**Hand-over note after visits to a technical university and two training centres**

They want a dual-arm collaborative robot station for courses and open days: two six-axis arms, each with a three-finger hand, and a pan-tilt stereo camera head. Two student groups share a station, one per arm. We expect to sell 50 a year.

**Work**
- Each arm carries 5 kg at the tool face, hand included, and reaches at least 750 mm from shoulder to wrist. Shoulders turn at 120°/s or faster. Full load at full stretch is occasional.
- Each hand holds a 4 kg object and doesn't drop it when the power fails.
- The worktop is at least 650 × 350 mm, lower than 600 mm, and survives coffee and solvents. Both hands must meet anywhere along its middle line.
- The cameras look from eye height, 1.4 to 1.8 m.
- Arms and cameras share one calibration. The shoulders may shift 2 mm at most between folded and stretched, loaded arms.

**Place**
- Indoors, with people close by. Floor space is 1.3 × 1.5 m, arms and loose cables aside, and the mass is 300 kg at most. Two people roll it between rooms, and then it must stand firm.
- Supply is two 230 V, 10 A sockets.

**Rules and interfaces**
- ISO 10218-1 and ISO/TS 15066. Either group's stop must halt everything. Teaching is limited to 250 mm/s. The customer's own scanners and gate switches, two channels each, must connect.
- Their existing tools need an ISO 9409-1-50-4-M6 face and an eight-pin M8 socket.

**Course use**
- Students take an arm apart into single joints with hand tools and rebuild it.

**Cost**
- Works cost of €60,000 per station. They compared us with buying two finished arms, so the arms must not eat the budget.

**Our means**
- We are a mid-sized automation builder with machining, sheet metal, welding, painting and electronics assembly. Regular suppliers cover castings, forgings, mouldings, printed parts, gears, rubber, glass and heat treatment.

# The design

**1. What the arms must hold**

I estimate the hand at 1.5 kg, so a 4 kg object puts 5.5 kg on the tool face. At full stretch with the hand hanging down, that is 5.5 × 9.81 × 0.887 = 48 N m at the shoulder. With the arm's own weight I estimate 108 to 118 N m there. A hand that points forward holds the object about 0.12 m further out and adds 4 × 9.81 × 0.12 = 5 N m; the first wrist joint then sees an estimated 11 to 13 N m. All this is to be tested. The hand needs 4 × 9.81 = 39 N of friction.

**2. A steel T with the shoulders tilted 45° outward and down**

- *Upright arms on the bar:* the shoulder joint would lie at about 1,517 mm. A hand gripping from above keeps its last joint some 240 mm over the 540 mm worktop. At the front end of the middle line the two long links would then have to span 837 mm, but 408 + 376 gives only 784 mm.
- *Tilted mounts:* the shoulders come down to 1,280 mm, and there the links span 750 mm at most. The space in front of the cameras also stays free.

Column and crossbar are 88.9 × 5.5 mm pipe. Both arms stretched forward put 2 × 123 = 246 N m on the column. Over 1,244 mm its top moves ML²/2EI = 0.7 mm. A 60.3 × 3.9 mm pipe would move 3.3 mm and fail. Stress is only 9 MPa, so stiffness sets the size.

**3. Two joint sizes for twelve joints**

Six tailored joints per arm would each run at 100 a year. Two sizes, three of each per arm, give 300 a year each. This is the main answer to the cost aim.

| | Large | Small |
|---|---|---|
| Housing diameter | 122 mm | 78 mm |
| Strain wave gear, rated / average / peak | 87 / 140 / 204 N m | 10 / 14 / 36 N m |
| Motor | 2 N m, 2,600 rpm | 0.42 N m, 3,800 rpm |
| Joint speed | 150°/s | 180°/s |

The flexspline is held and the circular spline drives, so the ratio is 101. At 150°/s the large motor turns at 2,525 rpm. Holding 123 N m takes 1.2 N m at the motor, and lifting it at 70 % efficiency takes 1.7 N m. A crossed roller bearing carries the link. Planetary gears would be cheaper, but their backlash would show at the end of a long arm.

**4. Brakes that hold but don't break gears**

A sprung 4 mm pin drops between six teeth on the motor shaft. A friction brake of equal torque would need more length. The toothed ring sits on a tolerance ring that slips at 1.8 N m, or 182 N m at the joint: above the load. But gear friction adds to that: at 70 % efficiency the gear sees 182 / 0.7 = 260 N m, over its 204 N m, and the small one 43 N m, over 36 N m. Rings for 1.4 and 0.24 N m must take their place, which still hold 141 and 24 N m. The price is a drop of up to 0.6° before a tooth catches, under 10 mm at full reach.

**5. A coupling that students can open**

The gear blocks any screw from inside, so the coupling works from outside. Hexagon screws stand in the port of one link, and their heads pass keyholes in the output flange of the joint that it meets. A 10° twist seats them, and an open spanner tightens them through the gap. Twelve M4 at about 3.6 kN hold 12 × 3,600 × 0.15 × 0.049 = 318 N m by friction, above the gear's peak. A slide ring and rubber band close the gap.

Only four wires pass from joint to joint: 48 V and a CAN pair, through a hollow tube in each motor. Spare turns lie in both arm tubes, so that links can part by a hand's width before any wire is undone, which is to be tested. The ties that hold the wires can be reopened, as students would have to cut plain ones.

**6. Fingers that keep their grip**

A worm drives each knuckle, to keep the grip without power; a spur drive would need a brake in every finger. Its lead angle is 3.6°, as in the head. At 4.8° its efficiency would be 52 %, and a moving worm wouldn't quite lock; at 45 %, which is under half, the finger can't drive it back. The motor gives 0.22 N m. Through 30 to 1 at 45 % that is 3.0 N m. The lever to the pad's middle is 86 mm, plus a third of 32.5 mm because the tip follows at a third: 97 mm, so 31 N. Thumb against two fingers at friction 0.7 carries 2 × 0.7 × 31 = 43 N.

Two cords couple the tip, from a 2.9 mm drum radius to 8.7 mm. The worm wheel slips on its hub at 5 N m, to protect teeth and cords from blows. That puts 5 / 0.0105 = 476 N on teeth of module 0.7, whose strength is still to be worked out. A fourth motor swings two fingers through 180°.

**7. A head that holds without power**

Pan and tilt each use a NEMA 17 stepper and a 50 to 1 worm with a 3.6° lead angle, which holds unpowered. 0.42 × 50 = 21 N m before friction leaves about 8 N m peak. The lenses sit 310 mm apart, at about 1,570 mm. The pan post is hollow for the supply leads.

**8. Rolling, then standing**

Four castors carry the station between rooms, and four M16 jacks lift them about 5 mm clear at work. The deck is 9.53 mm plate on a welded frame of 50.8 mm square tube. The control boxes stand behind the column as counterweight: two of about 22 kg, 0.79 m behind the front jacks, give 35 kg m. The stretched, loaded arms put roughly 14 kg m ahead of them.

The worktop is toughened glass, 740 × 390 × 8 mm, on four suction pads. Laminated board would swell at a damaged edge.

**9. One control box per group**

Two equal boxes let the groups work separately, where a shared cabinet would tie them to one controller. Each has its own pendant with stop button and enabling switch. A crossed link lets either button stop all 22 drives: they ramp down, and the supplies open 0.5 s later. A socket on each box takes a scanner or gate switch and an outside stop button, two channels each.

A guard on one box stops only that box's drives, but both arms share the worktop, so every guard has to reach both boxes. For this the station comes with a kit that has one safety relay for each guard. A relay takes its guard's two channels, and its four make contacts, in series with those of the other relays, give each box its own two, over leads that take the place of the bridging plugs. The kit's terminals for outside stop buttons stay bridged until they are wired. A 24 V plug-in supply feeds the relays through a twin adaptor on one wall socket, where the box leaves 10 − 6.3 = 3.7 A. Over the stop link, an open gate would also halt a group that is teaching. The kit isn't in the model that follows.

Each supply gives 48 V at 1,000 W. Three large joints at rated torque and speed would take 3 × 7.7 = 23 A, so the controller limits moves to 20 A. Hand cables run outside in conduit, because the small joints' 7 mm tubes have no room for them.

**10. Making**

- *Joint housings and elbows:* A356, sand cast round one core, then machined. At 100 to 300 a year a die isn't repaid, and milling from solid wastes most of the block.
- *Joint caps:* investment cast, for walls of 2 to 2.5 mm with screw wells.
- *Flanges, motor cases, shafts, tubes:* turned, with stator bore and bearing seat cut in one holding.
- *Finger parts:* milled 6061; hardened worms on bronze wheels.
- *Head and camera cases:* sawn from extrusion.
- *Pedestal, deck, boxes:* sawn or laser-cut steel, welded, bent and painted; earth seats stay bare.
- *Pendants:* printed front, moulded back. 100 backs a year is few for a mould.
- *Bought:* strain wave gears, motors, bearings, encoders, brake solenoids, supplies, computers, cameras, glass, castors.

**11. Assembly and service**

1. Build each motor with its brake ring and gear, and slide it into the housing from the front.
2. Fit brake plate and solenoid, slide ring, output flange, wire tube, encoders and board.
3. Couple the arm on the bench from the base outward, threading the wires; close the caps.
4. Weld the pedestal, bolt it to the deck, fit the head.
5. Bolt each arm on with four M6 from behind its mount, then fit the hand.
6. Fit boxes, cables and table; test earths and stops; calibrate.

For service, a cap comes off with three screws, a hand with three, and an arm with four, once their cables are unplugged and unclamped.

**12. Check against the brief**

- 5 kg at the tool face: the shoulder stays within its gear's average limit by estimate, at 123 of 140 N m; the first wrist joint does so with the present hand, at up to 13 of 14 N m, but isn't shown to with a stronger one, as below. Both are to be tested at full stretch. A 4 kg object and the hand make 5.5 kg, which is 0.5 kg over, so 5 kg leaves 3.5 kg for the object. The arm must be rated for all 5.5 kg, which the torques in 1 include, and for what the stronger hand adds. The first wrist joint already takes up to 13 of its 14 N m, so it has to be worked out again with that hand's weight.
- Reach 750 mm: met, 886.5 mm. Shoulder speed: met, 150°/s.
- Holding 4 kg: missed for fast moves, as 43 N against 39 N leaves little for them. For the factor of 2 usual in friction grips the thumb must press with 2 × 39 / (2 × 0.7) = 56 N, so its drive has to give 5.4 N m and its slip ring must hold more. Whether a motor and teeth for that fit in the thumb is still to be worked out. The two fingers' 3.0 N m each are enough against half the thumb's 5.4, or 2.7 N m. Holding without power: to be tested, as shaking can loosen a worm that locks at rest; so is the life of the wheels' fine teeth. The stronger thumb, the weaker brake rings, a head drive without play, an easier bend for the camera cables, the speed and torque limits and the arm's clamp terminals hold up the release, and the model that follows doesn't have them yet.
- Worktop: met, 740 × 390 mm at 540 mm, in glass that coffee and solvents don't harm. Middle line: within reach at the front, arm poses to be tested. At the rear an upright hand touches the column over the last 33 mm, so there it has to tilt.
- Cameras: met, about 1,570 mm. One calibration with the arms: not shown. The head's wheels have 0.1 mm of play at 25 mm radius, which the encoders on the worms can't see: 0.1 / 25 × 1,030 = 4 mm at the worktop. A spring must take it up, or an encoder on each axis measure it.
- Shoulder shift: the column gives 0.7 mm; deck and floor to be tested.
- Floor space: met, about 1.12 × 1.27 m. Mass: met, estimated 220 to 270 kg. Rolling: to be tested, and only through double doors, as the station is 1.12 m wide. Whether all the rooms have them is a question for the buyer. Standing: met at rest by the moments in 8; fast moves to be tested.
- Supply: met, one 6.3 A inlet per box.
- Common stop: met. Scanners and gate switches: met, with one two-channel input per box and a relay for each guard, as in 9. 250 mm/s: not shown, as the safety unit has no speed input yet; it needs the safe reading named below. ISO 10218-1: the performance level of each safety function has to be worked out, then tested. Contact forces: missed. Collisions are sensed by motor current alone, which is coarse. Near people the safety unit must therefore hold the arms to a speed and to joint torques set from measured contact forces, as a slow arm can still crush a hand; faster work needs a scanner. These limits, and how the unit reads speeds and torques safely, are still to be worked out.
- Tool face and socket: met, four M6 on a 50 mm circle and an eight-pin M8. The buyer must say if their tools suit its 12 V.
- Stripping to single joints: met for the metal parts, as the joints unscrew from the bonded tubes. Missed for the wires: their ties open by hand, but they come out only after the CAN plugs are taken off them. Clamp terminals must take the plugs' place, and for these the arm's boards have to be laid out anew. Stripping and rebuilding is then to be tested with students.
- €60,000: not costed; suppliers' prices have to be gathered before release. Two joint sizes, sand castings and stock sections serve it.

Trade-offs I accept:
- At full load and stretch, the shoulder and first wrist gears run above their whole-life ratings, though by estimate below their average limits with the present hand. What this costs in life has yet to be worked out.
- The fingertip can't wrap on independently of its link.
Not accepted, but open: the camera cables bend tightly at the ends of pan. Their radius must be worked out, and their loop lengthened or the pan range cut to suit.

design.py (build123d, millimetres) builds the pieces and their assembly, and ends with product, the parts list, where each made piece names the folder of its shop programs. Part 1 of 6:

FILE: design.py
"""Dual-arm collaborative robot station: two six-axis 5 kg arms with three-finger hands and a pan-tilt stereo head on a steel T."""
import functools
import math
from types import SimpleNamespace

from build123d import *


# ---------------------------------------------------------------- shop sizes
PITCH = {2: 0.4, 2.5: 0.45, 3: 0.5, 4: 0.7, 5: 0.8, 6: 1, 8: 1.25, 10: 1.5, 12: 1.75, 16: 2}  # ISO coarse threads
CLEAR = {2: 2.4, 2.5: 2.9, 3: 3.4, 4: 4.5, 5: 5.5, 6: 6.6, 8: 9}  # ISO 273 clearance holes
SINK = {2.5: 5.2, 3: 6.5, 4: 8.2, 5: 10.2, 6: 11.5}  # counterbores
HEADS = {  # head diameter or width over flats, height, key
    "ISO4762": {2: (3.8, 2, 1.5), 2.5: (4.5, 2.5, 2), 3: (5.5, 3, 2.5), 4: (7, 4, 3), 5: (8.5, 5, 4), 6: (10, 6, 5), 8: (13, 8, 6)},
    "ISO7380": {3: (5.7, 1.65, 2), 4: (7.6, 2.2, 2.5), 5: (9.5, 2.75, 3), 6: (10.5, 3.3, 4)},
    "ISO7045": {2: (4, 1.6, 2), 2.5: (5, 2.1, 2.6), 3: (5.6, 2.4, 3), 4: (8, 3.1, 4.4)},
    "ISO4017": {3: (5.5, 2, 0), 4: (7, 2.8, 0)},
    "ISO10642": {3: (6.72, 0, 2), 4: (8.96, 0, 2.5)},
    "ISO4026": {2.5: (2.5, 0, 1.3), 3: (3, 0, 1.5), 4: (4, 0, 2), 5: (5, 0, 2.5)},
}
CAPTIVE_WASHERS = {3: (6, 0.6), 4: (8, 0.8)}  # ISO 10644, small series, hardened: outside, thickness
BEARINGS = {"6803": (17, 26, 5), "6805": (25, 37, 7), "6801": (12, 21, 5), "688": (8, 16, 5), "684": (4, 9, 4)}  # bore, outside, width
THIN_BEARINGS = {"6700": (10, 15, 4), "6703": (17, 23, 4)}
LEAD_IN = 0.5  # chamfer of bores and spigots
SLIP = 0.04  # play of a turned spigot or a running shaft
CLOSE = 0.01  # play of what must run true and still come off by hand: g5 in H6
COUPLING_PLAY = 0.1  # of a spigot in a milled recess
END_PLAY = 0.1  # before the front bearing of a motor shaft; the rear one locates it
PRESS = 0.03  # interference of a hub on a ground seat
PIN_FIT = 0.02  # interference of a pin in a reamed hole
SEAT, WORM_SEAT, MINIATURE_SEAT = 0.01, 0.009, 0.006  # interference of a bearing ring: k5 to m5
BOND = 0.1  # play of a bonded seat
SHAFT_FLAT = 0.4  # from the axis to the flat of a motor's shaft, in diameters
BACKLASH = 0.1  # off each tooth
BOARD_T = 1.6
POST_STUD = 4  # stud of a standoff
NUT_M4_H = 3.2  # ISO 4032
CLINCH_HOLE = 4.2  # self-clinching nut M3

# ---------------------------------------------------------------- arm
BASE_TO_J2, SHOULDER_OFFSET, UPPER_ARM, ELBOW_OFFSET, FOREARM, WRIST_STEP, TOOL_FACE = 98.5, 140.5, 408, 121.5, 376, 102.5, 94
ARM_RANGE = 175
POSE = {"left": (-13, 0, 97, -15, 43, 23), "right": (14, 1, -104, 20, -23, -29)}  # from the stretched arm
RATIO = 101  # flexspline held, circular spline turns the link
REAR_SLANT = 15  # of the seam between housing and cap
TWIST = 10  # turn that locks a coupling
BAND_PROUD, BAND_STRETCH = 0.7, 0.02
RING_L, RING_LAP, RING_PLAY = 6, 1.5, 0.2  # slide ring, and how far it stays in its seat when drawn out
RING_SEAT = RING_L + RING_PLAY
RING_GROWTH = 0.005  # play round the acetal ring, in diameters: it outgrows a warm housing
LEAD_WALL = 0.25  # of the tube round a motor's phase leads
GASKET_T, GASKET_GAP, GASKET_W = 2, 1.4, 3  # foam under a cap, squeezed by 30 %
CLUTCH_T, CLUTCH_W = 0.5, 5  # tolerance ring in a brake
CODE_RING_T, CODE_HUB_L, CODE_GAP, CODE_LOCK, READER_T = 1.5, 4.5, 0.5, (2.5, 4), 3


def joint_sizes(**sizes):
    """Sizes of a joint module: z toward the output, x toward the side port, origin where the two axes cross. The inner faces follow from the gear backward."""
    j = SimpleNamespace(**sizes)
    j.journal, j.bearing_d, j.bearing_w = BEARINGS[j.bearing]
    j.flange_face = j.mate + j.spigot_h
    j.brim = j.spline_face - j.gear_len
    j.seat = j.brim - j.case_flange
    j.stack_front = j.seat - 1.5 - j.winding
    j.stack_rear = j.stack_front - j.stack
    j.shield = j.stack_rear - j.winding - 1
    j.case_end = j.shield - 2.5
    j.rear_bearing = j.shield - 0.5 - j.bearing_w
    j.chamber = j.rear_bearing - 1.5
    j.plate_front = j.chamber - 6
    j.plate_rear = j.plate_front - 5
    j.board = j.plate_rear - j.board_post
    j.tube_seat = j.flange_face - 4
    j.board_top = j.board - BOARD_T
    j.shaft_end = j.plate_rear - CODE_GAP - CODE_HUB_L
    j.reader = j.shaft_end - CODE_RING_T - CODE_GAP
    j.tube_step = j.reader - READER_T - CODE_GAP
    j.tube_end = j.tube_step - CODE_RING_T - CODE_HUB_L
    j.tube_journal, j.tube_bearing_d, j.tube_bearing_w = THIN_BEARINGS[j.tube_bearing]
    j.tube_tail, j.ring_bore, j.tube_pcd = j.tube_journal - 1, j.tube_bearing_d + 3, j.nose_seal[1] + 4
    j.cam = j.spline_face - 2 - j.cam_w
    j.gear_thread = j.gear_screw - j.race_w - j.case_flange + 1.2
    j.hub = j.journal - 1
    j.ring_seat = j.gear_d + 3
    j.band_d, j.band_bore = j.port_d + 2 * BAND_PROUD, round(j.ring_seat * (1 - BAND_STRETCH), 1)
    j.lead_tube = round(j.lead_d + BOND + 2 * LEAD_WALL, 1)
    j.brake_bore = j.hub + 2 * CLUTCH_T
    j.shaft_bore = j.tube_d + 1
    j.port_face = Pos(j.port, 0, 0) * Rot(0, 90, 0)
    j.rear_face = Pos(0, 0, j.rear) * Rot(0, REAR_SLANT, 0)
    return j


LARGE = joint_sizes(
    name="Large", d=122, front=61, mate=68, port=72.5, port_d=115, rear=-47, blend=10, crease=((54, 63), (0, 38), (-63, 58)),
    cap_end=-82, cap_wall=2.5, cap_round=5, cap_pcd=102, cap_post=40,
    spigot_d=109, spigot_h=6, collar=1.8, couple_pcd=98, couple_n=12, screw=4, couple_screw=14, keyhole=8.6, index=96,  # coupling
    core_d=113, neck_len=14, window=(18, 8, 38), ribs=(14, 43, 5),  # inside of the housing
    gear_d=110, gear_len=34, gear_pcd=102, gear_n=12, gear_screw=35, race_w=22.5, race_d=89, teeth_d=63.5, spline_d=85, spline_face=62.5, spline_pcd=77, spline_screw=14, cam_w=9,  # size 25 gear
    stator_d=85, stack=23, winding=5.5, gap_d=63, rotor_bore=51, lead_r=36.5, lead_d=4.6,  # motor
    case_d=95.6, case_flange=5, case_pcd=90.4, case_screw=3, case_screw_len=25, bearing="6805", seal=(35, 5), nose_seal=(22, 28, 4),  # motor case
    chamber_d=82, pin_r=30, star_r=32, plate_d=108, flat=41, ring_d=34, tube_d=18, tube_bore=13, tube_bearing="6703", bundle=5.6,  # brake, encoders and wire tube
    board_d=104, board_pcd=72, board_post=20,
    sockets={"port power": (23, -9, 0), "tube power": (0, -18, 180), "port bus": (33, 9, 0), "tube bus": (0, 18, 90), "motor": (0, -33, -90), "brake": (8, 37, 90), "encoder": (-4, 37, 90), "wrist power": (-18, 6, -90)},
    rated=87, peak=204, speed=150, slip=1.8, amps=10, phase_wire="AWG16 PTFE",  # N m: the gear's rating for its whole life; it bears 140 on average
)
SMALL = joint_sizes(
    name="Small", d=78, front=47, mate=55.5, port=47, port_d=75, rear=-31, blend=6, crease=((40, 48), (0, 29), (-41, 45)),
    cap_end=-60, cap_wall=2, cap_round=4, cap_pcd=62, cap_post=35,
    spigot_d=70, spigot_h=5, collar=2, couple_pcd=61, couple_n=10, screw=3, couple_screw=12, keyhole=6.9, index=78,
    core_d=70, neck_len=12, window=(14, 6, 24), ribs=(10, 26, 3),
    gear_d=70, gear_len=23.5, gear_pcd=64, gear_n=8, gear_screw=25, race_w=16, race_d=55, teeth_d=35.6, spline_d=50, spline_face=50, spline_pcd=44, spline_screw=12, cam_w=6,  # size 14 gear
    stator_d=50, stack=14, winding=4, gap_d=35, rotor_bore=26, lead_r=22.3, lead_d=2.9,  # motor
    case_d=58.6, case_flange=4, case_pcd=54.4, case_screw=2.5, case_screw_len=20, bearing="6803", seal=(25, 4), nose_seal=(15, 21, 3),  # motor case
    chamber_d=49.5, pin_r=19, star_r=19.5, plate_d=67, flat=25, ring_d=25, tube_d=12, tube_bore=7, tube_bearing="6700", bundle=3.6,  # brake, encoders and wire tube
    board_d=66, board_pcd=42, board_post=18,
    sockets={"port power": (13, -8, 0), "tube power": (0, -12, 180), "port bus": (20, 8.5, 0), "tube bus": (0, 13, 90), "motor": (0, -20.5, -90), "brake": (9, 19.5, 90), "encoder": (-1.5, 21, 90)},
    rated=10, peak=36, speed=180, slip=0.3, amps=1.5, phase_wire="AWG22 PTFE",  # N m: the gear's rating for its whole life; it bears 14 on average
)
CREASE_DEPTH, RIB_T, RIB_COUNT, CAP_DRAFT, CAP_LIP = 0.6, 2, 8, 1.5, 3.4
BRAKE_TEETH, BRAKE_TOOTH_W, BRAKE_T, BRAKE_RIM, BRAKE_PIN, BRAKE_STROKE = 6, 4, 3, 3, 4, 3
SOLENOID_D, SOLENOID_L, SOLENOID_THREAD = 11, 14, 8
SOLENOID_AT, LEAD_AT, READER_AT = 90, 180, 150  # angles on the brake plate
CASE_SCREWS_AT = (35, 145, 215, 325)
GROMMET_H = 5

BASE_D, BASE_FLOOR, BASE_ROOM, BASE_PIN_R, BASE_PILOT, BASE_SOCKET_Z = 120, 8, 84, 33, 30, 15  # floor, room, dowel and socket
BASE_PCD, BASE_SCREW_SPREAD, BASE_SCREW_SINK, BASE_THREAD = 110, 14, 6.5, 14  # a pair of screws on each side of the crossbar, from behind the mount
BASE_H = BASE_TO_J2 - LARGE.mate
UPPER_D, UPPER_BORE, UPPER_SEAT, END_FLANGE, END_PLUG, END_BORE = 86, 77.92, 79, 4, 25, 68  # bore of 3 inch pipe
UPPER_LEN = UPPER_ARM - 2 * (LARGE.port + END_FLANGE)
CONE_H, CONE_RIM, CONE_TIP, CONE_WALL, CONE_SCREW_Z = 24, 10, 94, 2.5, 16
FORE_D, FORE_BORE, FORE_SEAT, ELBOW_RUN, ELBOW_WALL = 73.025, 66.9, 67.6, 85, 4.5  # 2 1/2 inch pipe
ELBOW_DROP = ELBOW_OFFSET - LARGE.mate
FORE_LEN = FOREARM - SMALL.port - ELBOW_RUN - 1
ELBOW_MOUTH, ELBOW_RING, ELBOW_BORE, PLUG_BORE, PLUG_SCREW = 86, 18, 58, 50, 30
PLUG_LEN, PLUG_LOCK_Z, PLUG_COLLAR, PLUG_FLUTE = 50, 43, 20, 7.5  # five countersunk screws under a conduit clamp hold and clock each end of the forearm
TOOL_SEAM, TOOL_SHOULDER, TOOL_ROOM, TOOL_FLOOR, TOOL_SOCKET_Z, TOOL_SOCKET_AT = 68, 88, 52, 82, 74.5, -90
ISO_PCD, ISO_REGISTER, ISO_RECESS, ISO_PIN = 50, 63, 31.5, 6  # ISO 9409-1-50-4-M6
TOOL_BOARD_D, TOOL_BOARD_PCD, TOOL_BOARD_LIFT = 48, 36, 3
TOOL_SOCKETS = {"power": (9.5, 0.5, 90), "bus": (-10, 2, 90), "tool": (0, -8, -90)}  # x, y and the way a socket faces
ENCODER_NETS = ("+3V3", "GND", "SCK", "MISO", "CS_MOTOR", "CS_OUTPUT")
TOOL_NETS = ("+12V", "GND", "DO0", "DO1", "DI0", "DI1", "AI0", "AI1")

# ---------------------------------------------------------------- hand: z from the tool face, the thumb toward +x
HAND_D, ADAPTER_D, ADAPTER_STEP, ADAPTER_FLOOR, HAND_SEAM, HAND_LAP, HAND_BORE, ADAPTER_ROOM = 89, 80, 6, 3.5, 11, 6, 83, 72
DECK_UNDER, DECK, PALM_UNDER, PALM_TOP, PAD_T = 26, 33, 55, 61, 5
PALM_W, PALM_L, PALM_POST, PALM_ROUND = 40, 66, 33, 12
PALM_SCREWS, PALM_SINK, THUMB_SCREWS = ((-1, -9), (16, 12.5)), 3.3, ((32, -9), (32, 9))
SPREAD_Y, KNUCKLE_X, KNUCKLE_Z, LINK_L, TIP_L, TIP_BEND = 25, 50, 71, 70, 56, 40
KNUCKLE_W, CHEEK_R, KNUCKLE_BACK, KNUCKLE_TOP, SPREAD_ARM_W = 24.5, 12, 21, 60.5, 16
LINK_W, LINK_R, LINK_END_R, FORK_W, FORK_DEPTH, TIP_R, TIP_SHOULDER = 18, 10, 9, 12, 26, 6, 11
INLAY_W, INLAY_L, INLAY_FOOT, INLAY_T = 12, 40, (18, 12), 1
TIP_PAD_L, TIP_PAD_T, TIP_PAD_WRAP = 31, 2, 110  # the pad goes so many degrees round the nose
LINK_PAD = (29, LINK_W - 1, 1)
TIP_NOSE = TIP_L - TIP_R - TIP_PAD_T
FINGER_PIN, KNUCKLE_PIN, KNUCKLE_PIN_L, DRIVE_PIN, DRIVE_PIN_R = 4, 5, 22, 2.5, 5
KNURL_L, KNURL_PITCH = 1.6, 0.5  # straight knurl on the knuckle pin, DIN 82 RAA
FINGER_HUB, FINGER_SLIP = 15, 5  # the worm wheel slips on its hub at so many N m
TENDON_D, TENDON_Z, TENDON_RATIO, TENDON_WAY, TENDON_HOLE, TIP_WEB = 0.8, 3.8, 1 / 3, 3.2, 1.2, 5.6  # pre-stretched braided HMPE cord of 900 N
DRUM_R = (KNUCKLE_PIN + TENDON_D) / 2
PULLEY_R = DRUM_R / TENDON_RATIO
HEEL_X, HEEL_Y, HEEL_ROUND, CHEEK_PLAY, CLOSING_LEAVES, OPENING_LEAVES = 6.5, -1, 1.25, 0.4, 10, -71  # where the tendons leave the tip's pulley
ADJUSTER_D, ADJUSTER_PITCH, ADJUSTER_L, ADJUSTER_SLOT, ADJUSTER_IN, KNOT_D, KNOT_L = 4, 0.5, 4.5, 0.8, 6, 2.4, 2.8
KNOT_POCKET_X, KNOT_POCKET_D, KNOT_POCKET_DEPTH = 15, 4, 7.5
HAND_MOTOR_D, HAND_MOTOR_L, HAND_SHAFT, HAND_SHAFT_L = 13, 43, 3, 4.5  # motor 21 and gearhead 22 long
FINGER_MOTOR_L = 57  # motor 31 and gearhead 26 long
FINGER_WORM = SimpleNamespace(module=0.7, teeth=30, d=11, length=8, width=6, apart=16, throat=0.6)  # lead angle 3.6 degrees, as in the head
THRUST_W, THRUST_SHIM = 4, 0.5  # thrust ball bearing F4-9M
HAND_MODULE, FINGER_GEAR_TEETH, FAST_GEAR_W, GEAR_GAP = 0.5, 26, 3, 0.3
WORM_Z = KNUCKLE_Z - FINGER_WORM.apart
FINGER_MOTOR_Z = WORM_Z - HAND_MODULE * FINGER_GEAR_TEETH
WORM_BACK, WORM_COLLAR, TROUGH_W, TROUGH_FLOOR = KNUCKLE_X - 7.5, 5.4, 13, WORM_Z - 7.5
GEAR_CASE_X, GEAR_CASE_T, GEAR_CASE_WEB, GEAR_CASE_WALL, GEAR_CASE_SCREW_Y, GEAR_COVER_T = KNUCKLE_X + CHEEK_R, 9, 1, 1.2, 8.8, 1.52
MOTOR_FACE = GEAR_CASE_X + BEARINGS["684"][2]
SPREAD_TEETH, PINION_TEETH, GEAR_W, GEAR_Z, SPREAD_SHAFT, SPREAD_BORE, SHAFT_TOP = 48, 32, 4, 21.5, 8, 5.5, 38.5
MOTOR_PINION_TEETH, REDUCTION_TEETH, REDUCTION_Z, REDUCTION_BORE, SPREAD_MOTOR_Z = 18, 66, 11, 8, 14.5
PINION_Y = HAND_MODULE * PINION_TEETH / 2
PINION_X = math.sqrt((HAND_MODULE * (SPREAD_TEETH + PINION_TEETH) / 2) ** 2 - (SPREAD_Y - PINION_Y) ** 2)
SPREAD_MOTOR_X = PINION_X - math.sqrt((HAND_MODULE * (MOTOR_PINION_TEETH + REDUCTION_TEETH) / 2) ** 2 - PINION_Y ** 2)
HAND_BOARD_D, HAND_BOARD_PCD, HAND_BOARD_POST, HAND_BOARD_AT, PALM_WIRES_R, PALM_WIRES_AT = 71, 62, 17, 150, 10.5, -118
HAND_NOTCH_R, HAND_NOTCHES, WIRE_WAY = 29.5, {90: 10, 180: 22, 270: 10}, 5  # rim notches for the motors' leads, their widths by angle
OUTLET_Z, OUTLET_AT, SERVICE_WINDOW = 21.5, {"left": 42, "right": -42}, (11, 6)
FINGER_RANGE, SPREAD_RANGE = 140, 180
HAND_SOCKETS = {"cable": (30, -3, 0), "finger 1": (0, 21, 90), "finger 2": (0, -21, -90), "thumb": (-21, 6.2, 180), "spread": (-21, -6.2, 180)}  # the motors' sockets face the adapter
HAND_NETS = ("+24V", "GND", "CANH", "CANL")

# ---------------------------------------------------------------- head: z from the top of the crossbar
PAN, TILT = 3, 13
PAN_RANGE, TILT_RANGE = 175, 90
FOOT_W, FOOT_L, FOOT_H, FOOT_CORNER, U_BOLT_X, U_BOLT_D, U_BOLT_TOP = 138, 120, 23, 6, 56, 6, 44
FOOT_WAY = 8  # for the socket's leads, under the seat of the pan post
NECK_D, NECK_SPIGOT, NECK_PCD = 108, 46, 80
CASE_W, CASE_L, CASE_BOTTOM, CASE_TOP, CASE_WALL, CASE_ROUND, CASE_SCREW_IN = 170, 100, 50, 205, 7, 8, 7
COVER_DEPTH, COVER_BROW, COVER_WALL, COVER_TAPER, COVER_BEVEL, COVER_CHIN, COVER_CHEEK = 28, 10, 4, 4, 14, 11, 8
SPARE_THREADS_Y, SPARE_THREADS_Z = (14, 40), 84  # for accessories, in the case's right wall; screws close them
TILT_Z, YOKE_T, YOKE_HUB, BRIDGE_Z, BRIDGE_W, BRIDGE_L, BRIDGE_T, BRIDGE_SCREWS = 155, 16, 24, 82, 212, 80, 9.53, 56
CAMERA_X, CAMERA_Z, CAMERA_W, CAMERA_L, CAMERA_FRONT, CAMERA_WALL, CAMERA_SCREWS, CAMERA_ROUND = 155, 21, 104, 190, -118, 4, 90, 9
BEZEL_T, WINDOW, WINDOW_ROUND, PANE, PANE_T = 4.76, 72, 7, 78, 3
CAMERA_BODY, LENS_D, LENS_L, LENS_Z, CAMERA_Y, CAMERA_CABLE_Y = (56, 70, 66), 52, 45, 38, -32, 56
POST_BORE, POST_FLANGE, POST_PCD, POST_TOP, PAN_BEARINGS = 15, 52, 40, 92, (26, 45)
HEAD_WORM = SimpleNamespace(module=1, teeth=50, d=16, length=20, width=10, bore=5, apart=33)  # lead angle 3.6 degrees: holds by itself
NEMA_W, NEMA_L, NEMA_HOLES, NEMA_PILOT, NEMA_SHAFT_L, NEMA_THREAD = 42.3, 40, 31, 22, 24, 4.5  # NEMA 17
BRACKET_W, BRACKET_LEG, BRACKET_FOOT, BRACKET_T, BRACKET_AXIS, WORM_REACH = 37.5, 50.8, 63.5, 4.76, 28, 29
WORM_SPAN, BLOCK_W, BLOCK_T, BLOCK_SINK = 27, 20, 8, 2.5  # the worm runs in two bearings of its own
ENCODER_T, ENCODER_LUG, MAGNET_D, MAGNET_L, MAGNET_SINK = 6, 14, 6, 2.5, 1  # an on-axis encoder reads a magnet in the worm's free end
PAN_HUB, TILT_HUB, WHEEL_HUB, HUB_WALL, POST_FLAT = 24, 14, 10, 6, (8, 1)
# Each axis finds its zero at a hard stop just past its range, where the worm's encoder sees the motor stall.
PAN_STOP_R, PAN_STOP_PIN, PAN_STOP_ROOM, TILT_STOP_R, TILT_STOP_PIN, TILT_STOP, TILT_STOP_ROOM = 48, 3, 4, 17, 4, TILT_RANGE + 1, 3
HEAD_BOARD, HEAD_BOARD_HOLES, HEAD_BOARD_AT, HEAD_BOARD_POST = (72, 54), (64, 46), (20, 106), 8
HEAD_SOCKETS = {"cable": (14, -20, 90), "pan": (-16, 21, 90), "tilt": (8, 21, 90)}
HEAD_NETS = ("+24V", "GND", "RS485_A", "RS485_B")

# ---------------------------------------------------------------- pedestal, base and table
PIPE_D, PIPE_WALL, BAR_Z, MOUNT_X, MOUNT_TILT, MOUNT_D, MOUNT_T, COPE_EAR = 88.9, 5.5, 1360, 255, 45, 128, 14, 12  # 3 inch pipe
DECK_Z, DECK_T, DECK_W, DECK_FRONT, DECK_REAR = 100, 9.53, 660, -440, 760
LOBE_R, LOBES, JACKS, EAR_W = 120, ((365, -350), (365, 575)), ((515, -320), (515, 650)), 60
KNOB_Z, KNOB_D, JACK_FOOT_D = 178, 80, 90
CASTOR_H, CASTOR_WHEEL, CASTOR_TRAIL, CASTOR_PLATE, CASTOR_HOLES = 85, 63, 22, (77, 67, 3), (61.5, 51.5)
COLUMN_FOOT_D, COLUMN_FOOT_T, COLUMN_PCD = 220, 15.88, 180
KEEL_W, KEEL_H, KEEL_WALL, KEEL_X = 50.8, 50.8, 4.76, 130  # a frame of 2 x 2 x 3/16 inch tube under the deck, 34 mm over the floor on the castors
BEAM_L, BEAMS_Y, TIES_Y = 810, (-266, 660), (-50, 50)  # its cross beams run out to the jacks, its ties lie under the column
KEEL_L, TIE_L = BEAMS_Y[1] - BEAMS_Y[0] - KEEL_W, 2 * KEEL_X - KEEL_W
STRAP_X, STRAP_W, STRAP_T = 86, 22, 1.5
GLASS, GLASS_Z, GLASS_Y = (740, 390, 8), 540, -251
HOOP_X, HOOP_W, HOOP_T, HOOP_FRONT, HOOP_REAR, HOOP_R, HOOP_FOOT = 300, 38.1, 9.525, -347, -95, 15, 90
PAD_D, PAD_H, PADS_Y = 36, 6, (-318, -124)
HOOP_TOP = GLASS_Z - GLASS[2] - PAD_H
RAIL_H, RAIL_W, RAIL_WALL, RAIL_Z, RAIL_SCREWS = 76.2, 25.4, 3, 378, 48
HANGER_W, HANGER_H, HANGER_T, HANGER_X, HANGER_TAB, HANGER_CRANK, HANGER_HOLES = 180, 48, 1.9, 180, (18, 20), 14, (164, 26)
MUG_D, MUG_H, MUG_AT, BOTTLE_D, BOTTLE_H, BOTTLE_AT = 82, 96, (104, -290), 62, 192, (-87, -290)
CLAMP_W, CLAMP_T, LINER_W, LINER_T, CONDUIT_D, HOLDER_OUT, CABLE_D = 12, 2, 20, 2.5, 21, 32, 5
HOLDER_STUD, HAND_CABLE_D, LINK_CABLE_D = 8, 5.5, 6.5
DECK_HOLDER = (60, 440)  # between the boxes
NETWORK_D = 4.5  # slim robot cable to each camera
CAMERA_CONDUIT_D = 8.8  # round it, outside the camera case
HOLDER_RISE = {"left": (0.2, -0.2), "right": (0.25, 0.25)}  # slopes of the forearm's two conduit holders
COLUMN_CLAMPS, BAR_CLAMP_X, UPPER_CLAMPS, FORE_CLAMPS = (556, 1199), 198, (120, 299), (128, 286)

# ---------------------------------------------------------------- control boxes and pendants
BOX_W, BOX_L, BOX_H, BOX_T, BOX_FLANGE, BOX_FEET, BOX_SEAM = 230, 540, 615, 1.52, 22, 10, 200
BOXES = {"left": (-135, 205, -5), "right": (203, 195, -7)}  # middle of the front face, and its turn
BOX_BOLTS = (166, 450)  # through the feet into the deck
FAN, FAN_T, FAN_HOLES, FAN_X, FAN_DROP = 120, 25, 105, -28, 115  # 120 mm fan
HANDLE_W, HANDLE_H, HANDLE_D, HANDLE_R, HANDLE_IN = 190, 42, 7.938, 16, 32
PENDANT_W, PENDANT_L, PENDANT_SEAM, PENDANT_H, PENDANT_FEET, PENDANT_WALL = 240, 326, 58, 74, 22, 3
PENDANTS = {"left": (-116, 416, 1), "right": (240, 440, -9)}
SCREEN, SCREEN_BEVEL, STOP_AT, POWER_AT, PENDANT_SCREWS = (186, 247), 30, (-90, 143), (-94, -143), (218, 140)
TOUCH_PANEL = (204, 260.5, 22)
PENDANT_FOOT, PENDANT_CABLE_D, HOOK_DEPTH, ENABLE_AT, ENABLE_L = (50, 46), 6.5, 17, (90, 0), 18  # the enabling switch lies under the fingers

# ================================================================ features
UP, DOWN = (0, 0, 1), (0, 0, -1)
ON_BASE, HANGING = (Align.CENTER, Align.CENTER, Align.MIN), (Align.CENTER, Align.CENTER, Align.MAX)
HERE, FLIP = Location(), Rot(180, 0, 0)
CUT = Mode.SUBTRACT


def polar(radius, angle, z=0):
    return Rot(0, 0, angle) * Pos(radius, 0, z)


def bolt_circle(pcd, count, z=0, start=0):
    return [polar(pcd / 2, start + 360 * k / count, z) for k in range(count)]


def corners(width, length, z=0):
    return [Pos(sx * width / 2, sy * length / 2, z) for sx in (-1, 1) for sy in (-1, 1)]


def radial(radius, angle, z):
    """A place on a round wall, its z pointing outward."""
    return polar(radius, angle, z) * Rot(0, 90, 0)


def within(frame, places):
    return [frame * place for place in places]


def lifted(places, by):
    return [place * Pos(0, 0, by) for place in places]


def flipped(places):
    return [place * FLIP for place in places]


def turned(*section, mode=Mode.ADD):
    """Revolves about z the closed section of corners (diameter, z) or (diameter, z, chamfer)."""
    spots, points = [Vector(c[0] / 2, c[1]) for c in section], []
    for k, (corner, spot) in enumerate(zip(section, spots)):
        beside = (spots[k - 1], spots[(k + 1) % len(spots)])
        points += [spot + (other - spot).normalized() * corner[2] for other in beside] if len(corner) > 2 else [spot]
    with BuildSketch(Plane.XZ) as half:
        Polygon(*[(p.X, p.Y) for p in points], align=None)
    revolve(half.sketch, Axis.Z, mode=mode)


def rod(d, start, end, places=(HERE,), mode=Mode.ADD):
    with Locations(*lifted(places, min(start, end))):
        Cylinder(d / 2, abs(end - start), align=ON_BASE, mode=mode)


def slab(width, length, start, end, radius=0, places=(HERE,), mode=Mode.ADD):
    with BuildSketch(*[Plane(place) for place in lifted(places, start)]) as plan:
        RectangleRounded(width, length, radius) if radius else Rectangle(width, length)
    for face in plan.sketch.faces():
        extrude(face, end - start, mode=mode)


def hexagon(flats, start, end, mode=Mode.ADD):
    with BuildSketch(Plane.XY.offset(start)) as plan:
        RegularPolygon(flats / 2, 6, major_radius=False, rotation=30)
    extrude(plan.sketch, end - start, mode=mode)


def drilled(places, d, depth, above=0):
    """Holes run along -z of their places, as the screws in them do."""
    rod(d, above, -depth, places, CUT)


def tapped(places, d, depth, above=0):
    """Blind threads, with the tap drill two pitches deeper."""
    drilled(places, d, depth, above)
    drilled(places, round(d - PITCH[d], 2 if d < 3 else 1), depth + 2 * PITCH[d])


def counterbored(places, d, depth, sink):
    drilled(places, CLEAR[d], depth)
    drilled(places, SINK[d], sink)


def countersunk(places, d, depth):
    """For an ISO 10642 head that lies flush with its place."""
    rim = HEADS["ISO10642"][d][0] / 2 + 0.5
    drilled(places, CLEAR[d], depth)
    with Locations(*lifted(places, 0.5)):
        Cone(0, rim, rim, align=HANGING, mode=CUT)


def sleeve(outside, bore, start, end):
    with BuildPart() as ring:
        turned((bore, start), (outside, start), (outside, end), (bore, end))
    return ring.part


def flatted(d, start, end, mode=Mode.ADD):
    """A motor's shaft, or the bore for it: round, with a flat toward +x."""
    with BuildSketch(Plane.XY.offset(start)) as plan:
        Circle(d / 2)
        with Locations((d * SHAFT_FLAT + d / 2, 0)):
            Rectangle(d, d, mode=CUT)
    extrude(plan.sketch, end - start, mode=mode)


def gear_outline(module, teeth, shift=0, tip_r=None):
    """Involute teeth of 20 degrees; a tooth points along +x. shift: of the profile, in mm."""
    pitch_r, pressure = module * teeth / 2, math.radians(20)
    base_r, root_r, tip_r = pitch_r * math.cos(pressure), pitch_r - 1.25 * module + shift, tip_r or pitch_r + module
    middle_r = (root_r + tip_r) / 2 if shift else pitch_r

    def flank(radius, tooth, side):
        roll = math.acos(min(base_r / radius, 1))
        half = (math.pi / 2 * module + 2 * shift * math.tan(pressure) - BACKLASH) / (2 * pitch_r) + math.tan(pressure) - pressure - math.tan(roll) + roll
        angle = 2 * math.pi * tooth / teeth + side * half
        return radius * math.cos(angle), radius * math.sin(angle)

    with BuildSketch() as outline:
        with BuildLine():
            edges = []
            for k in range(teeth):
                edges += [Edge.make_three_point_arc(*(flank(r, k, side) for r in (root_r, middle_r, tip_r))) for side in (-1, 1)]
                edges += [Edge.make_line(flank(tip_r, k, -1), flank(tip_r, k, 1)), Edge.make_line(flank(root_r, k, 1), flank(root_r, k + 1, -1))]
            add(edges)
        make_face()
    return outline.sketch


# ================================================================ standard parts
def make_screw(name):
    standard, size = name.split(" M")
    d, length = map(float, size.split("x"))
    head_d, head_h, key = HEADS[standard][d]
    with BuildPart() as screw:
        turned((0, -length), (d, -length, 0.12 * d), (d, 0), (0, 0))
        if standard == "ISO4017":
            hexagon(head_d, 0, head_h)
        elif standard == "ISO10642":
            turned((0, 0), (head_d, 0), (0, -head_d / 2))
        elif head_h:
            turned((0, 0), (head_d, 0), (head_d, head_h, head_h * (0.1 if standard == "ISO4762" else 0.5)), (0, head_h))
        if standard == "ISO7045":
            slab(key, key / 4, head_h, head_h / 2, places=(HERE,), mode=CUT)
            slab(key / 4, key, head_h, head_h / 2, places=(HERE,), mode=CUT)
        elif key:
            hexagon(key, head_h, head_h - 0.55 * (head_h or d), CUT)
    return screw.part


def make_coupling_screw(j):
    """Hexagon screw with a captive washer, which spreads its load over both sides of a keyhole's slot."""
    (washer, thick), (flats, height, _) = CAPTIVE_WASHERS[j.screw], HEADS["ISO4017"][j.screw]
    with BuildPart() as screw:
        turned((0, thick - j.couple_screw), (j.screw, thick - j.couple_screw, 0.12 * j.screw), (j.screw, 0), (washer, 0), (washer, thick), (0, thick))
        hexagon(flats, thick, thick + height)
    return screw.part


def make_nut(d, flats, height, collar=0):
    """collar: height of a nylon insert."""
    with BuildPart() as nut:
        hexagon(flats, 0, height)
        if collar:
            rod(0.94 * flats, height, height + collar)
        rod(d, 0, height + collar, mode=CUT)
    return nut.part


def make_clinch_nut():
    with BuildPart() as nut:
        turned((3, -0.9), (CLINCH_HOLE, -0.9), (CLINCH_HOLE, 0), (6.3, 0), (6.3, 1.5), (3, 1.5))
    return nut.part


def make_dowel(d, length):
    with BuildPart() as pin:
        turned((0, 0), (d, 0, d / 10), (d, length, d / 10), (0, length))
    return pin.part


def make_standoff(d, length):
    with BuildPart() as post:
        hexagon(d + 2, 0, length)
        rod(d, 0, -POST_STUD)
        rod(d, length, length - min(7, length - 1), mode=CUT)
    return post.part


def make_bearing_ring(size, inner):
    bore, outside, width = BEARINGS[size]
    wall = 0.32 * (outside - bore)
    return sleeve(bore + wall, bore, 0, width) if inner else sleeve(outside, bore + wall + 0.1, 0, width)


def make_thin_bearing_ring(size, inner):
    bore, outside, width = THIN_BEARINGS[size]
    face, race = (bore, (bore + outside) / 2 - 0.6) if inner else (outside, (bore + outside) / 2 - 0.5)
    with BuildPart() as ring:
        turned((face, 0), (race, 0), (race, width / 2 - 0.5), (race + 1, width / 2), (race, width / 2 + 0.5), (race, width), (face, width))
    return ring.part


# ================================================================ joint modules
def coupling_screws(j):
    """In the floor of a port, from the port's face."""
    return bolt_circle(j.couple_pcd, j.couple_n, -j.spigot_h, 180 / j.couple_n)


def gear_screws(j, z):
    return bolt_circle(j.gear_pcd, j.gear_n, z, 180 / j.gear_n)


def spline_screws(j, z):
    return bolt_circle(j.spline_pcd, j.gear_n, z)


def tube_screws(j, z):
    return bolt_circle(j.tube_pcd, 6, z, 30)


def case_screws(j, z):
    return flipped([polar(j.case_pcd / 2, angle, z) for angle in CASE_SCREWS_AT])


def cap_posts(j, z):
    return flipped(bolt_circle(j.cap_pcd, 3, z, 60))


def board_posts(j, z):
    return flipped(bolt_circle(j.board_pcd, 3, z))


def reader_screws(j, z):
    return flipped(bolt_circle(j.ring_d + 8, 2, z, READER_AT))


def solenoid_place(j):
    return polar(j.pin_r, SOLENOID_AT, j.plate_rear) * FLIP


def motor_hub_lock(j, radius):
    return radial(radius, 180, j.shaft_end + CODE_HUB_L / 2)


def output_hub_lock(j, radius):
    return radial(radius, 180, j.tube_end + CODE_HUB_L / 2)


def index_screw(j):
    """On the spigot that lies in a port, from the port's face."""
    return radial(j.spigot_d / 2, -j.index, -j.spigot_h / 2)


def coupling_port(j, face):
    """The recess that takes an output flange: ring of threads, and the slot for the locating screw."""
    drilled([face], j.spigot_d, j.spigot_h)
    with Locations(face):
        Cone(j.spigot_d / 2, j.spigot_d / 2 + 0.4, 0.4, align=HANGING, mode=CUT)
    tapped(within(face, coupling_screws(j)), j.screw, j.couple_screw - j.spigot_h - j.collar + 1.6 * PITCH[j.screw])
    slab(12, j.screw + SLIP, 0, -j.spigot_h, places=[face * polar(j.spigot_d / 2 + 3, -j.index)], mode=CUT)


def housing_skin(j):
    """Barrel and side port with their blend and the styling crease, longer than the housing."""
    with BuildPart() as step:
        with BuildSketch(Plane.XZ):
            with BuildLine():
                ThreePointArc(*j.crease)
                Polyline(j.crease[2], (j.crease[2][0], j.d), (j.crease[0][0], j.d), j.crease[0])
            make_face()
        extrude(amount=j.d, both=True)
        Cylinder(j.d / 2 - CREASE_DEPTH, 3 * j.d, rotation=(0, 0, 180), mode=CUT)
    with BuildPart() as skin:
        Cylinder(j.d / 2, 1.5 * j.d, rotation=(0, 0, 180))
        rod(j.port_d, -j.port, 12, [j.port_face])
        fillet(skin.edges().filter_by(GeomType.BSPLINE), j.blend)
        add(step.part, mode=CUT)
    return skin.part


def housing(j):
    skin = housing_skin(j)
    neck, ring_seat, neck_end = j.case_d + 0.4, j.ring_seat, j.seat - j.neck_len
    (width, ahead, behind), (rib_in, rib_out, rib_h) = j.window, j.ribs
    with BuildPart() as body:
        add(skin)
        for face in (Pos(0, 0, j.front), j.port_face, j.rear_face * FLIP):
            split(bisect_by=Plane(face), keep=Keep.BOTTOM)
        turned((0, j.front), (ring_seat + 0.6, j.front), (ring_seat, j.front - 0.3), (ring_seat, j.front - RING_SEAT), (j.gear_d, j.front - RING_SEAT), (j.gear_d, j.seat), (neck, j.seat),
               (neck, neck_end), (j.core_d, neck_end - 4), (j.core_d, -j.d), (0, -j.d), mode=CUT)
        tapped(gear_screws(j, j.seat), j.screw, j.gear_thread)
        coupling_port(j, j.port_face)
        floor = j.port_face * Pos(0, 0, -j.spigot_h)
        with BuildSketch(Plane(floor)) as pockets:  # ribbed floor
            Circle(rib_out)
            Circle(rib_in, mode=CUT)
            with PolarLocations(rib_out / 2, RIB_COUNT, 180 / RIB_COUNT):
                Rectangle(rib_out + 2, RIB_T, mode=CUT)
            Polygon((0, -width / 2 - RIB_T), (rib_out, -rib_out / 2), (rib_out + 1, 0), (rib_out, rib_out / 2), (0, width / 2 + RIB_T), align=None, mode=CUT)
            fillet(pockets.vertices(), 1.7)
        extrude(amount=-rib_h, mode=CUT)
        slab(ahead + behind, width, 0, neck / 2 - 3 - floor.position.X, 5, [floor * Pos((behind - ahead) / 2, 0)], CUT)  # window for the wires
    return body.part


def cap(j):
    top = j.rear + j.d / 2 * math.tan(math.radians(REAR_SLANT)) + 1
    mouth, boss = j.d - 2, j.plate_rear - j.cap_post
    end = mouth - 2 * (top - j.cap_end) * math.tan(math.radians(CAP_DRAFT))
    with BuildPart() as lip:
        rod(j.d, j.cap_end, top)
        split(bisect_by=Plane(j.rear_face).offset(-CAP_LIP), keep=Keep.TOP)
    with BuildPart() as room:
        turned((0, j.cap_end + j.cap_wall), (end - 2 * j.cap_wall, j.cap_end + j.cap_wall), (mouth - 2 * j.cap_wall, top), (0, top))
        fillet(room.edges().sort_by(Axis.Z)[0], j.cap_round - j.cap_wall)
        slab(20, 10, 0, boss - j.cap_end, 4.9, [place * Pos(5, 0) for place in cap_posts(j, boss)], CUT)
    with BuildPart() as cover:
        turned((0, j.cap_end), (end, j.cap_end), (mouth, top), (0, top))
        fillet(cover.edges().sort_by(Axis.Z)[0], j.cap_round)
        add(lip.part)
        add(room.part, mode=CUT)
        split(bisect_by=Plane(j.rear_face).offset(-GASKET_GAP), keep=Keep.BOTTOM)
        counterbored(cap_posts(j, j.cap_end), 3, boss - j.cap_end, boss - j.cap_end - 2)
    return cover.part


def gasket(j):
    """Lies on the slanted rim of the housing."""
    with BuildPart() as ring:
        with BuildSketch():
            for radius, mode in ((j.d / 2 - 0.5, Mode.ADD), (j.d / 2 - 0.5 - GASKET_W, CUT)):
                Ellipse(radius / math.cos(math.radians(REAR_SLANT)), radius, mode=mode)
        extrude(amount=GASKET_T)
    return ring.part


def output_flange(j):
    back, hub, collar, spigot, recess = j.mate - j.collar, j.spline_d + 2, j.ring_seat, j.spigot_d - COUPLING_PLAY, j.tube_pcd + 6
    _, seal_d, seal_w = j.nose_seal
    with BuildPart() as flange:
        turned((j.tube_d, j.spline_face + seal_w + 0.5), (seal_d, j.spline_face + seal_w + 0.5), (seal_d, j.spline_face, 0.3),
               (j.spline_d, j.spline_face), (j.spline_d, j.spline_face - 2, 0.3), (hub, j.spline_face - 2), (hub, back), (collar, back), (collar, j.mate - 0.2),
               (spigot, j.mate - 0.2), (spigot, j.flange_face, LEAD_IN), (recess, j.flange_face), (recess, j.tube_seat), (j.tube_d, j.tube_seat, LEAD_IN))
        slots = bolt_circle(j.couple_pcd, j.couple_n, j.flange_face, 180 / j.couple_n)
        eyes = within(Rot(0, 0, TWIST), slots)
        drilled(eyes, j.keyhole, j.flange_face - back)  # keyholes of the twist lock
        with BuildSketch(Plane.XY.offset(back)):
            for slot, eye in zip(slots, eyes):
                middle = (slot.position + eye.position) / 2
                SlotCenterPoint((middle.X, middle.Y), (eye.position.X, eye.position.Y), CLEAR[j.screw] + 0.1)
        extrude(amount=j.flange_face - back, mode=CUT)
        counterbored(spline_screws(j, j.flange_face), j.screw, j.flange_face - j.spline_face, j.screw + 0.5)
        tapped(tube_screws(j, j.tube_seat), 2, 3.8)
        tapped([radial(j.spigot_d / 2, j.index, j.mate + j.spigot_h / 2)], j.screw, j.screw + 2)
    return flange.part


def motor_case(j):
    seal_d, seal_w = j.seal
    shoulder, seal_seat = j.seat + j.bearing_w + END_PLAY, j.seat + j.bearing_w + 1
    nose, floor, rim = seal_seat + seal_w, j.seat - 0.5, j.gear_d - CLOSE
    with BuildPart() as case:
        turned((j.stator_d + BOND / 2, j.case_end, 0.3), (j.case_d, j.case_end, 0.3), (j.case_d, j.seat), (rim, j.seat, LEAD_IN), (rim, j.brim), (j.bearing_d + 5, j.brim), (j.bearing_d + 5, nose, LEAD_IN),
               (seal_d, nose, LEAD_IN), (seal_d, seal_seat), (j.bearing_d - 3, seal_seat), (j.bearing_d - 3, shoulder), (j.bearing_d - SEAT, shoulder), (j.bearing_d - SEAT, floor, 0.3),
               (j.stator_d - 2, floor), (j.stator_d - 2, j.stack_front), (j.stator_d + BOND / 2, j.stack_front))
        drilled(gear_screws(j, j.brim), CLEAR[j.screw], j.case_flange)
        tapped(case_screws(j, j.case_end), j.case_screw, j.case_screw_len - (j.case_end - j.plate_rear) + 1)
    return case.part


def bearing_flange(j):
    with BuildPart() as flange:
        turned((j.chamber_d, j.plate_front, LEAD_IN), (j.case_d, j.plate_front), (j.case_d, j.case_end), (j.stator_d, j.case_end), (j.stator_d, j.shield, LEAD_IN), (j.bearing_d - SEAT, j.shield, 0.3),
               (j.bearing_d - SEAT, j.rear_bearing), (j.bearing_d - 3, j.rear_bearing), (j.bearing_d - 3, j.chamber), (j.chamber_d, j.chamber))
        drilled(case_screws(j, j.plate_front), j.case_screw + 0.2, j.case_end - j.plate_front)
        drilled([polar(j.lead_r, LEAD_AT, j.shield)], j.lead_tube + BOND, j.shield - j.chamber)
    return flange.part


def brake_plate(j):
    spigot, thick = j.chamber_d - SLIP, j.plate_front + 1 - j.plate_rear
    with BuildPart() as plate:
        turned((j.hub + 2, j.plate_rear), (j.plate_d, j.plate_rear), (j.plate_d, j.plate_front), (spigot, j.plate_front), (spigot, j.plate_front + 1, 0.3), (j.hub + 2, j.plate_front + 1))
        split(bisect_by=Plane.YZ.offset(j.flat), keep=Keep.BOTTOM)  # way for the incoming wires
        drilled(case_screws(j, j.plate_rear), CLEAR[j.case_screw], thick)
        drilled([polar(j.lead_r, LEAD_AT, j.plate_rear) * FLIP], j.lead_tube + BOND, thick)
        for places, thread in ((cap_posts(j, j.plate_rear), 3), (board_posts(j, j.plate_rear), 2.5), (reader_screws(j, j.plate_rear), 2), ([solenoid_place(j)], SOLENOID_THREAD)):
            drilled(places, thread, thick)
    return plate.part


def lead_tube(j):
    """Guards the phase leads where they cross the brake chamber; it is seated in both of its walls."""
    return sleeve(j.lead_tube, j.lead_tube - 2 * LEAD_WALL, j.plate_rear, j.shield)

def motor_shaft(j):
    """Its nose runs in the seal of the output flange."""
    hub, journal, shoulder, rotor, (lip, _, seal_w) = j.hub + PRESS, j.journal + SEAT, j.journal + 2.5, j.rotor_bore - BOND / 2, j.nose_seal
    nose, cam_front, stop, inner = j.spline_face + seal_w, j.cam + j.cam_w, j.stack_front + 2, j.rear_bearing + j.bearing_w
    with BuildPart() as shaft:
        turned((j.shaft_bore, j.shaft_end), (j.hub - CLOSE, j.shaft_end, 0.3), (j.hub - CLOSE, j.plate_rear), (hub, j.plate_rear + 0.5), (hub, j.rear_bearing), (journal, j.rear_bearing, 0.25), (journal, inner),
               (shoulder, inner), (shoulder, j.stack_rear - 2), (rotor, j.stack_rear - 2, LEAD_IN), (rotor, stop), (rotor + 2, stop), (rotor + 2, stop + 2), (shoulder, stop + 2), (shoulder, j.seat),
               (journal, j.seat), (journal, j.cam, 0.25), (hub, j.cam), (hub, cam_front, 0.25), (lip, cam_front), (lip, nose, 0.3), (j.shaft_bore, nose))
    return shaft.part


def brake_ring(j):
    """A light star on a tolerance ring, which holds the loaded arm and slips under the gear's peak torque."""
    front, rim = j.chamber - 1, j.brake_bore / 2 + BRAKE_RIM
    with BuildPart() as ring:
        with BuildSketch(Plane.XY.offset(front)) as star:
            Circle(rim)
            with PolarLocations(j.star_r / 2, BRAKE_TEETH):
                Rectangle(j.star_r + 2, BRAKE_TOOTH_W)
            Circle(j.star_r, mode=Mode.INTERSECT)
            fillet(star.vertices().filter_by(lambda v: math.hypot(v.X, v.Y) < rim + 1), 2.6)
        extrude(amount=-BRAKE_T)
        rod(j.journal + 2.5, front, j.rear_bearing)
        rod(j.brake_bore, front - BRAKE_T, j.rear_bearing, mode=CUT)
    return ring.part


def tolerance_ring(j):
    return sleeve(j.brake_bore + PRESS, j.hub, j.rear_bearing - 0.25, j.rear_bearing - 0.25 - CLUTCH_W)  # a corrugated strip


def wire_tube(j):
    """Carries the wires through the motor, and the output's angle back to the encoder; its tail runs in a bearing."""
    shank, head, journal, tail = j.tube_d - SLIP, j.tube_pcd + 5.5, j.tube_journal - CLOSE, j.tube_tail - CLOSE
    with BuildPart() as tube:
        turned((j.tube_bore, j.tube_end, 0.3), (tail, j.tube_end, 0.3), (tail, j.tube_step), (journal, j.tube_step, 0.15), (journal, j.shaft_end), (shank, j.shaft_end, 0.3), (shank, j.tube_seat),
               (head, j.tube_seat), (head, j.tube_seat + 2), (j.tube_bore, j.tube_seat + 2, LEAD_IN))
        drilled(tube_screws(j, j.tube_seat + 2), CLEAR[2], 2)
    return tube.part


def motor_code_hub(j):
    """Stops on the end of the motor shaft; carries the motor's code ring and the wire tube's bearing."""
    front, end, web = j.shaft_end + CODE_HUB_L, j.reader - READER_T, j.tube_bearing_d - 1.5
    seat, floor, pilot = j.tube_bearing_d - SEAT, end + j.tube_bearing_w, j.ring_bore - SLIP
    with BuildPart() as hub:
        turned((j.hub, front, 0.3), (j.ring_d, front, 0.3), (j.ring_d, j.shaft_end), (pilot, j.shaft_end), (pilot, end, 0.3), (seat, end, 0.3), (seat, floor), (web, floor), (web, j.shaft_end), (j.hub, j.shaft_end))
        drilled([motor_hub_lock(j, j.ring_d / 2)], CODE_LOCK[0], j.ring_d / 2)
    return hub.part


def output_code_hub(j):
    """Stops on the wire tube's shoulder."""
    shoulder, pilot = j.tube_step - CODE_RING_T, j.ring_bore - SLIP
    with BuildPart() as hub:
        turned((j.tube_tail, j.tube_step), (pilot, j.tube_step, 0.3), (pilot, shoulder), (j.ring_d, shoulder), (j.ring_d, j.tube_end, 0.3), (j.tube_tail, j.tube_end))
        drilled([output_hub_lock(j, j.ring_d / 2)], CODE_LOCK[0], j.ring_d / 2)
    return hub.part


def wire_grommet(j, wall=0):
    """A reopenable cable tie draws its neck onto the wires. It snaps into a wall, or without one is pushed into the wire tube."""
    neck, flange = j.bundle + 2, j.tube_bore + 4
    shank = [(j.bundle, -wall - 1), (j.tube_bore, -wall - 1), (j.tube_bore + 1.6, -wall), (j.tube_bore, -wall), (j.tube_bore, 0)] if wall else [(j.bundle, -4), (j.tube_bore + 0.3, -4, LEAD_IN), (j.tube_bore + 0.3, 0)]
    with BuildPart() as grommet:
        turned(*shank, (flange, 0), (flange, 0.8), (neck, 2), (neck, GROMMET_H), (j.bundle, GROMMET_H))
    return grommet.part


def slide_ring(j):
    """Drawn out, it carries the band and turns with it. Pushed back flush with the housing, it leaves the whole gap to the spanner for the coupling screws."""
    foot, outside, bore = j.front - RING_LAP, round(j.ring_seat * (1 - RING_GROWTH), 1), j.gear_d + RING_PLAY
    with BuildPart() as ring:
        turned((bore, foot), (outside, foot, 0.3), (outside, foot + RING_L, 0.3), (bore, foot + RING_L))
    return ring.part


def band(j):
    """Drawn as cut: it is stretched over the slide ring and the collar of the output flange."""
    return sleeve(j.band_d, j.band_bore, j.front + 0.4, j.mate - 0.2)


def drive_board(j):
    """Its parts face the cap."""
    with BuildPart() as board:
        with BuildSketch():
            Circle(j.board_d / 2)
            with Locations((j.flat + j.d / 2, 0)):
                Rectangle(j.d, j.d, mode=CUT)
            with PolarLocations(j.cap_pcd / 2 + 4, 3, 60):
                SlotCenterToCenter(8, 8, mode=CUT)
            with PolarLocations(j.board_pcd / 2, 3):
                Circle(2.7 / 2, mode=CUT)
            with PolarLocations(j.board_d / 2, 2, 90):  # notches for the leads of motor, brake and encoder
                Circle(6, mode=CUT)
            Circle(j.tube_bore / 2, mode=CUT)
        extrude(amount=BOARD_T)
    return board.part


def flexspline(j):
    # the O-rings that come in the faces of brim and circular spline are left out
    with BuildPart() as hat:
        turned((j.teeth_d - 1, j.brim), (j.gear_d - CLOSE, j.brim), (j.gear_d - CLOSE, j.brim + 2.5), (j.race_d, j.brim + 2.5), (j.race_d, j.brim + 0.5), (j.teeth_d, j.brim + 0.5), (j.teeth_d, j.spline_face - 1), (j.teeth_d - 1, j.spline_face - 1))
        drilled(gear_screws(j, j.brim + 2.5), CLEAR[j.screw], 2.5)
    return hat.part


def outer_race(j):
    rear, front = j.brim + 2.5, j.brim + j.race_w
    middle, bore = (rear + front) / 2, j.race_d + 0.1
    with BuildPart() as race:
        turned((bore, rear), (j.gear_d - CLOSE, rear), (j.gear_d - CLOSE, front, LEAD_IN), (bore, front), (bore, middle + 2), (bore + 4, middle), (bore, middle - 2))
        drilled(gear_screws(j, front), CLEAR[j.screw], j.race_w)
    return race.part


def inner_race(j):
    rear, front = j.brim + 2.5, j.brim + j.race_w
    middle = (rear + front) / 2
    with BuildPart() as race:
        turned((j.teeth_d + 3, rear + 0.5), (j.race_d, rear + 0.5), (j.race_d, middle - 2), (j.race_d + 4, middle), (j.race_d, middle + 2), (j.race_d, front), (j.teeth_d + 3, front))
    return race.part


def circular_spline(j):
    with BuildPart() as spline:
        turned((j.teeth_d + 0.2, j.brim + j.race_w), (j.spline_d - SLIP, j.brim + j.race_w), (j.spline_d - SLIP, j.spline_face, LEAD_IN), (j.teeth_d + 0.2, j.spline_face))
        drilled(spline_screws(j, j.spline_face), j.screw, j.gear_len - j.race_w)
    return spline.part


def wave_generator(j):
    return sleeve(j.teeth_d - 1.1, j.hub, j.cam, j.cam + j.cam_w)


def stator(j):
    coil_out, coil_in = j.stator_d - 3.2, j.gap_d + 2.6
    front, rear = j.stack_front + j.winding, j.stack_rear - j.winding
    with BuildPart() as ring:
        turned((j.gap_d, j.stack_rear), (coil_in, j.stack_rear), (coil_in, rear, 1), (coil_out, rear, 1), (coil_out, j.stack_rear), (j.stator_d, j.stack_rear),
               (j.stator_d, j.stack_front), (coil_out, j.stack_front), (coil_out, front, 1), (coil_in, front, 1), (coil_in, j.stack_front), (j.gap_d, j.stack_front))
        rod(j.lead_d, rear + 2, j.plate_rear - 1, [polar(j.lead_r, LEAD_AT)])  # sleeve of the phase leads
    return ring.part


def rotor(j):
    return sleeve(j.gap_d - 1.2, j.rotor_bore, j.stack_rear - 2, j.stack_front + 2)


def lip_seal(shaft, outside, width):
    """Its back is z = 0, its lip faces the grease."""
    with BuildPart() as seal:
        turned((shaft + 1, 0), (outside, 0), (outside, width), (outside - 2, width), (outside - 2, 1), (shaft + 3, 1), (shaft + 2, width), (shaft, width - 1))
    return seal.part


def code_ring(j):
    return sleeve(j.ring_d, j.ring_bore, 0, -CODE_RING_T)


def encoder_reader(j):
    """Lies between the two code rings and reads one with each face."""
    lift = j.plate_rear - j.reader
    with BuildPart() as reader:
        with BuildSketch(Plane.XY.offset(j.reader)):
            Circle(j.ring_d / 2 + 0.5)
            SlotCenterToCenter(j.ring_d + 8, 6, rotation=READER_AT)
            Circle(j.ring_bore / 2 + 0.5, mode=CUT)
        extrude(amount=-READER_T)
        rod(5, 0, lift, reader_screws(j, j.plate_rear))
        drilled(reader_screws(j, j.reader - READER_T), CLEAR[2], lift + READER_T)
    return reader.part


def make_brake_solenoid():
    with BuildPart() as coil:
        turned((BRAKE_PIN + BOND, -6), (SOLENOID_THREAD, -6), (SOLENOID_THREAD, 0), (SOLENOID_D, 0), (SOLENOID_D, SOLENOID_L, LEAD_IN), (0, SOLENOID_L), (0, SOLENOID_L - 4), (BRAKE_PIN + BOND, SOLENOID_L - 4))
    return coil.part


def make_brake_pin():
    """Drawn back, as under power; the solenoid's spring throws it BRAKE_STROKE forward between the ring's teeth."""
    with BuildPart() as pin:
        turned((0, -6.4), (BRAKE_PIN, -6.4, 0.3), (BRAKE_PIN, SOLENOID_L - 4), (0, SOLENOID_L - 4))
    return pin.part


def make_large_housing():
    return housing(LARGE)


def make_large_cap():
    return cap(LARGE)


def make_large_gasket():
    return gasket(LARGE)


def make_large_output_flange():
    return output_flange(LARGE)


def make_large_motor_case():
    return motor_case(LARGE)


def make_large_bearing_flange():
    return bearing_flange(LARGE)


def make_large_brake_plate():
    return brake_plate(LARGE)


def make_large_lead_tube():
    return lead_tube(LARGE)


def make_large_motor_shaft():
    return motor_shaft(LARGE)


def make_large_brake_ring():
    return brake_ring(LARGE)


def make_large_wire_tube():
    return wire_tube(LARGE)


def make_large_motor_code_hub():
    return motor_code_hub(LARGE)


def make_large_output_code_hub():
    return output_code_hub(LARGE)


def make_large_slide_ring():
    return slide_ring(LARGE)


def make_large_band():
    return band(LARGE)


def make_large_drive_board():
    return drive_board(LARGE)


def make_small_housing():
    return housing(SMALL)


def make_small_cap():
    return cap(SMALL)


def make_small_gasket():
    return gasket(SMALL)


def make_small_output_flange():
    return output_flange(SMALL)


def make_small_motor_case():
    return motor_case(SMALL)


def make_small_bearing_flange():
    return bearing_flange(SMALL)


def make_small_brake_plate():
    return brake_plate(SMALL)


def make_small_lead_tube():
    return lead_tube(SMALL)


def make_small_motor_shaft():
    return motor_shaft(SMALL)


def make_small_brake_ring():
    return brake_ring(SMALL)


def make_small_wire_tube():
    return wire_tube(SMALL)


def make_small_motor_code_hub():
    return motor_code_hub(SMALL)


def make_small_output_code_hub():
    return output_code_hub(SMALL)


def make_small_slide_ring():
    return slide_ring(SMALL)


def make_small_band():
    return band(SMALL)


def make_small_drive_board():
    return drive_board(SMALL)


# ================================================================ arm links
BASE_PORT = Pos(0, 0, BASE_H)
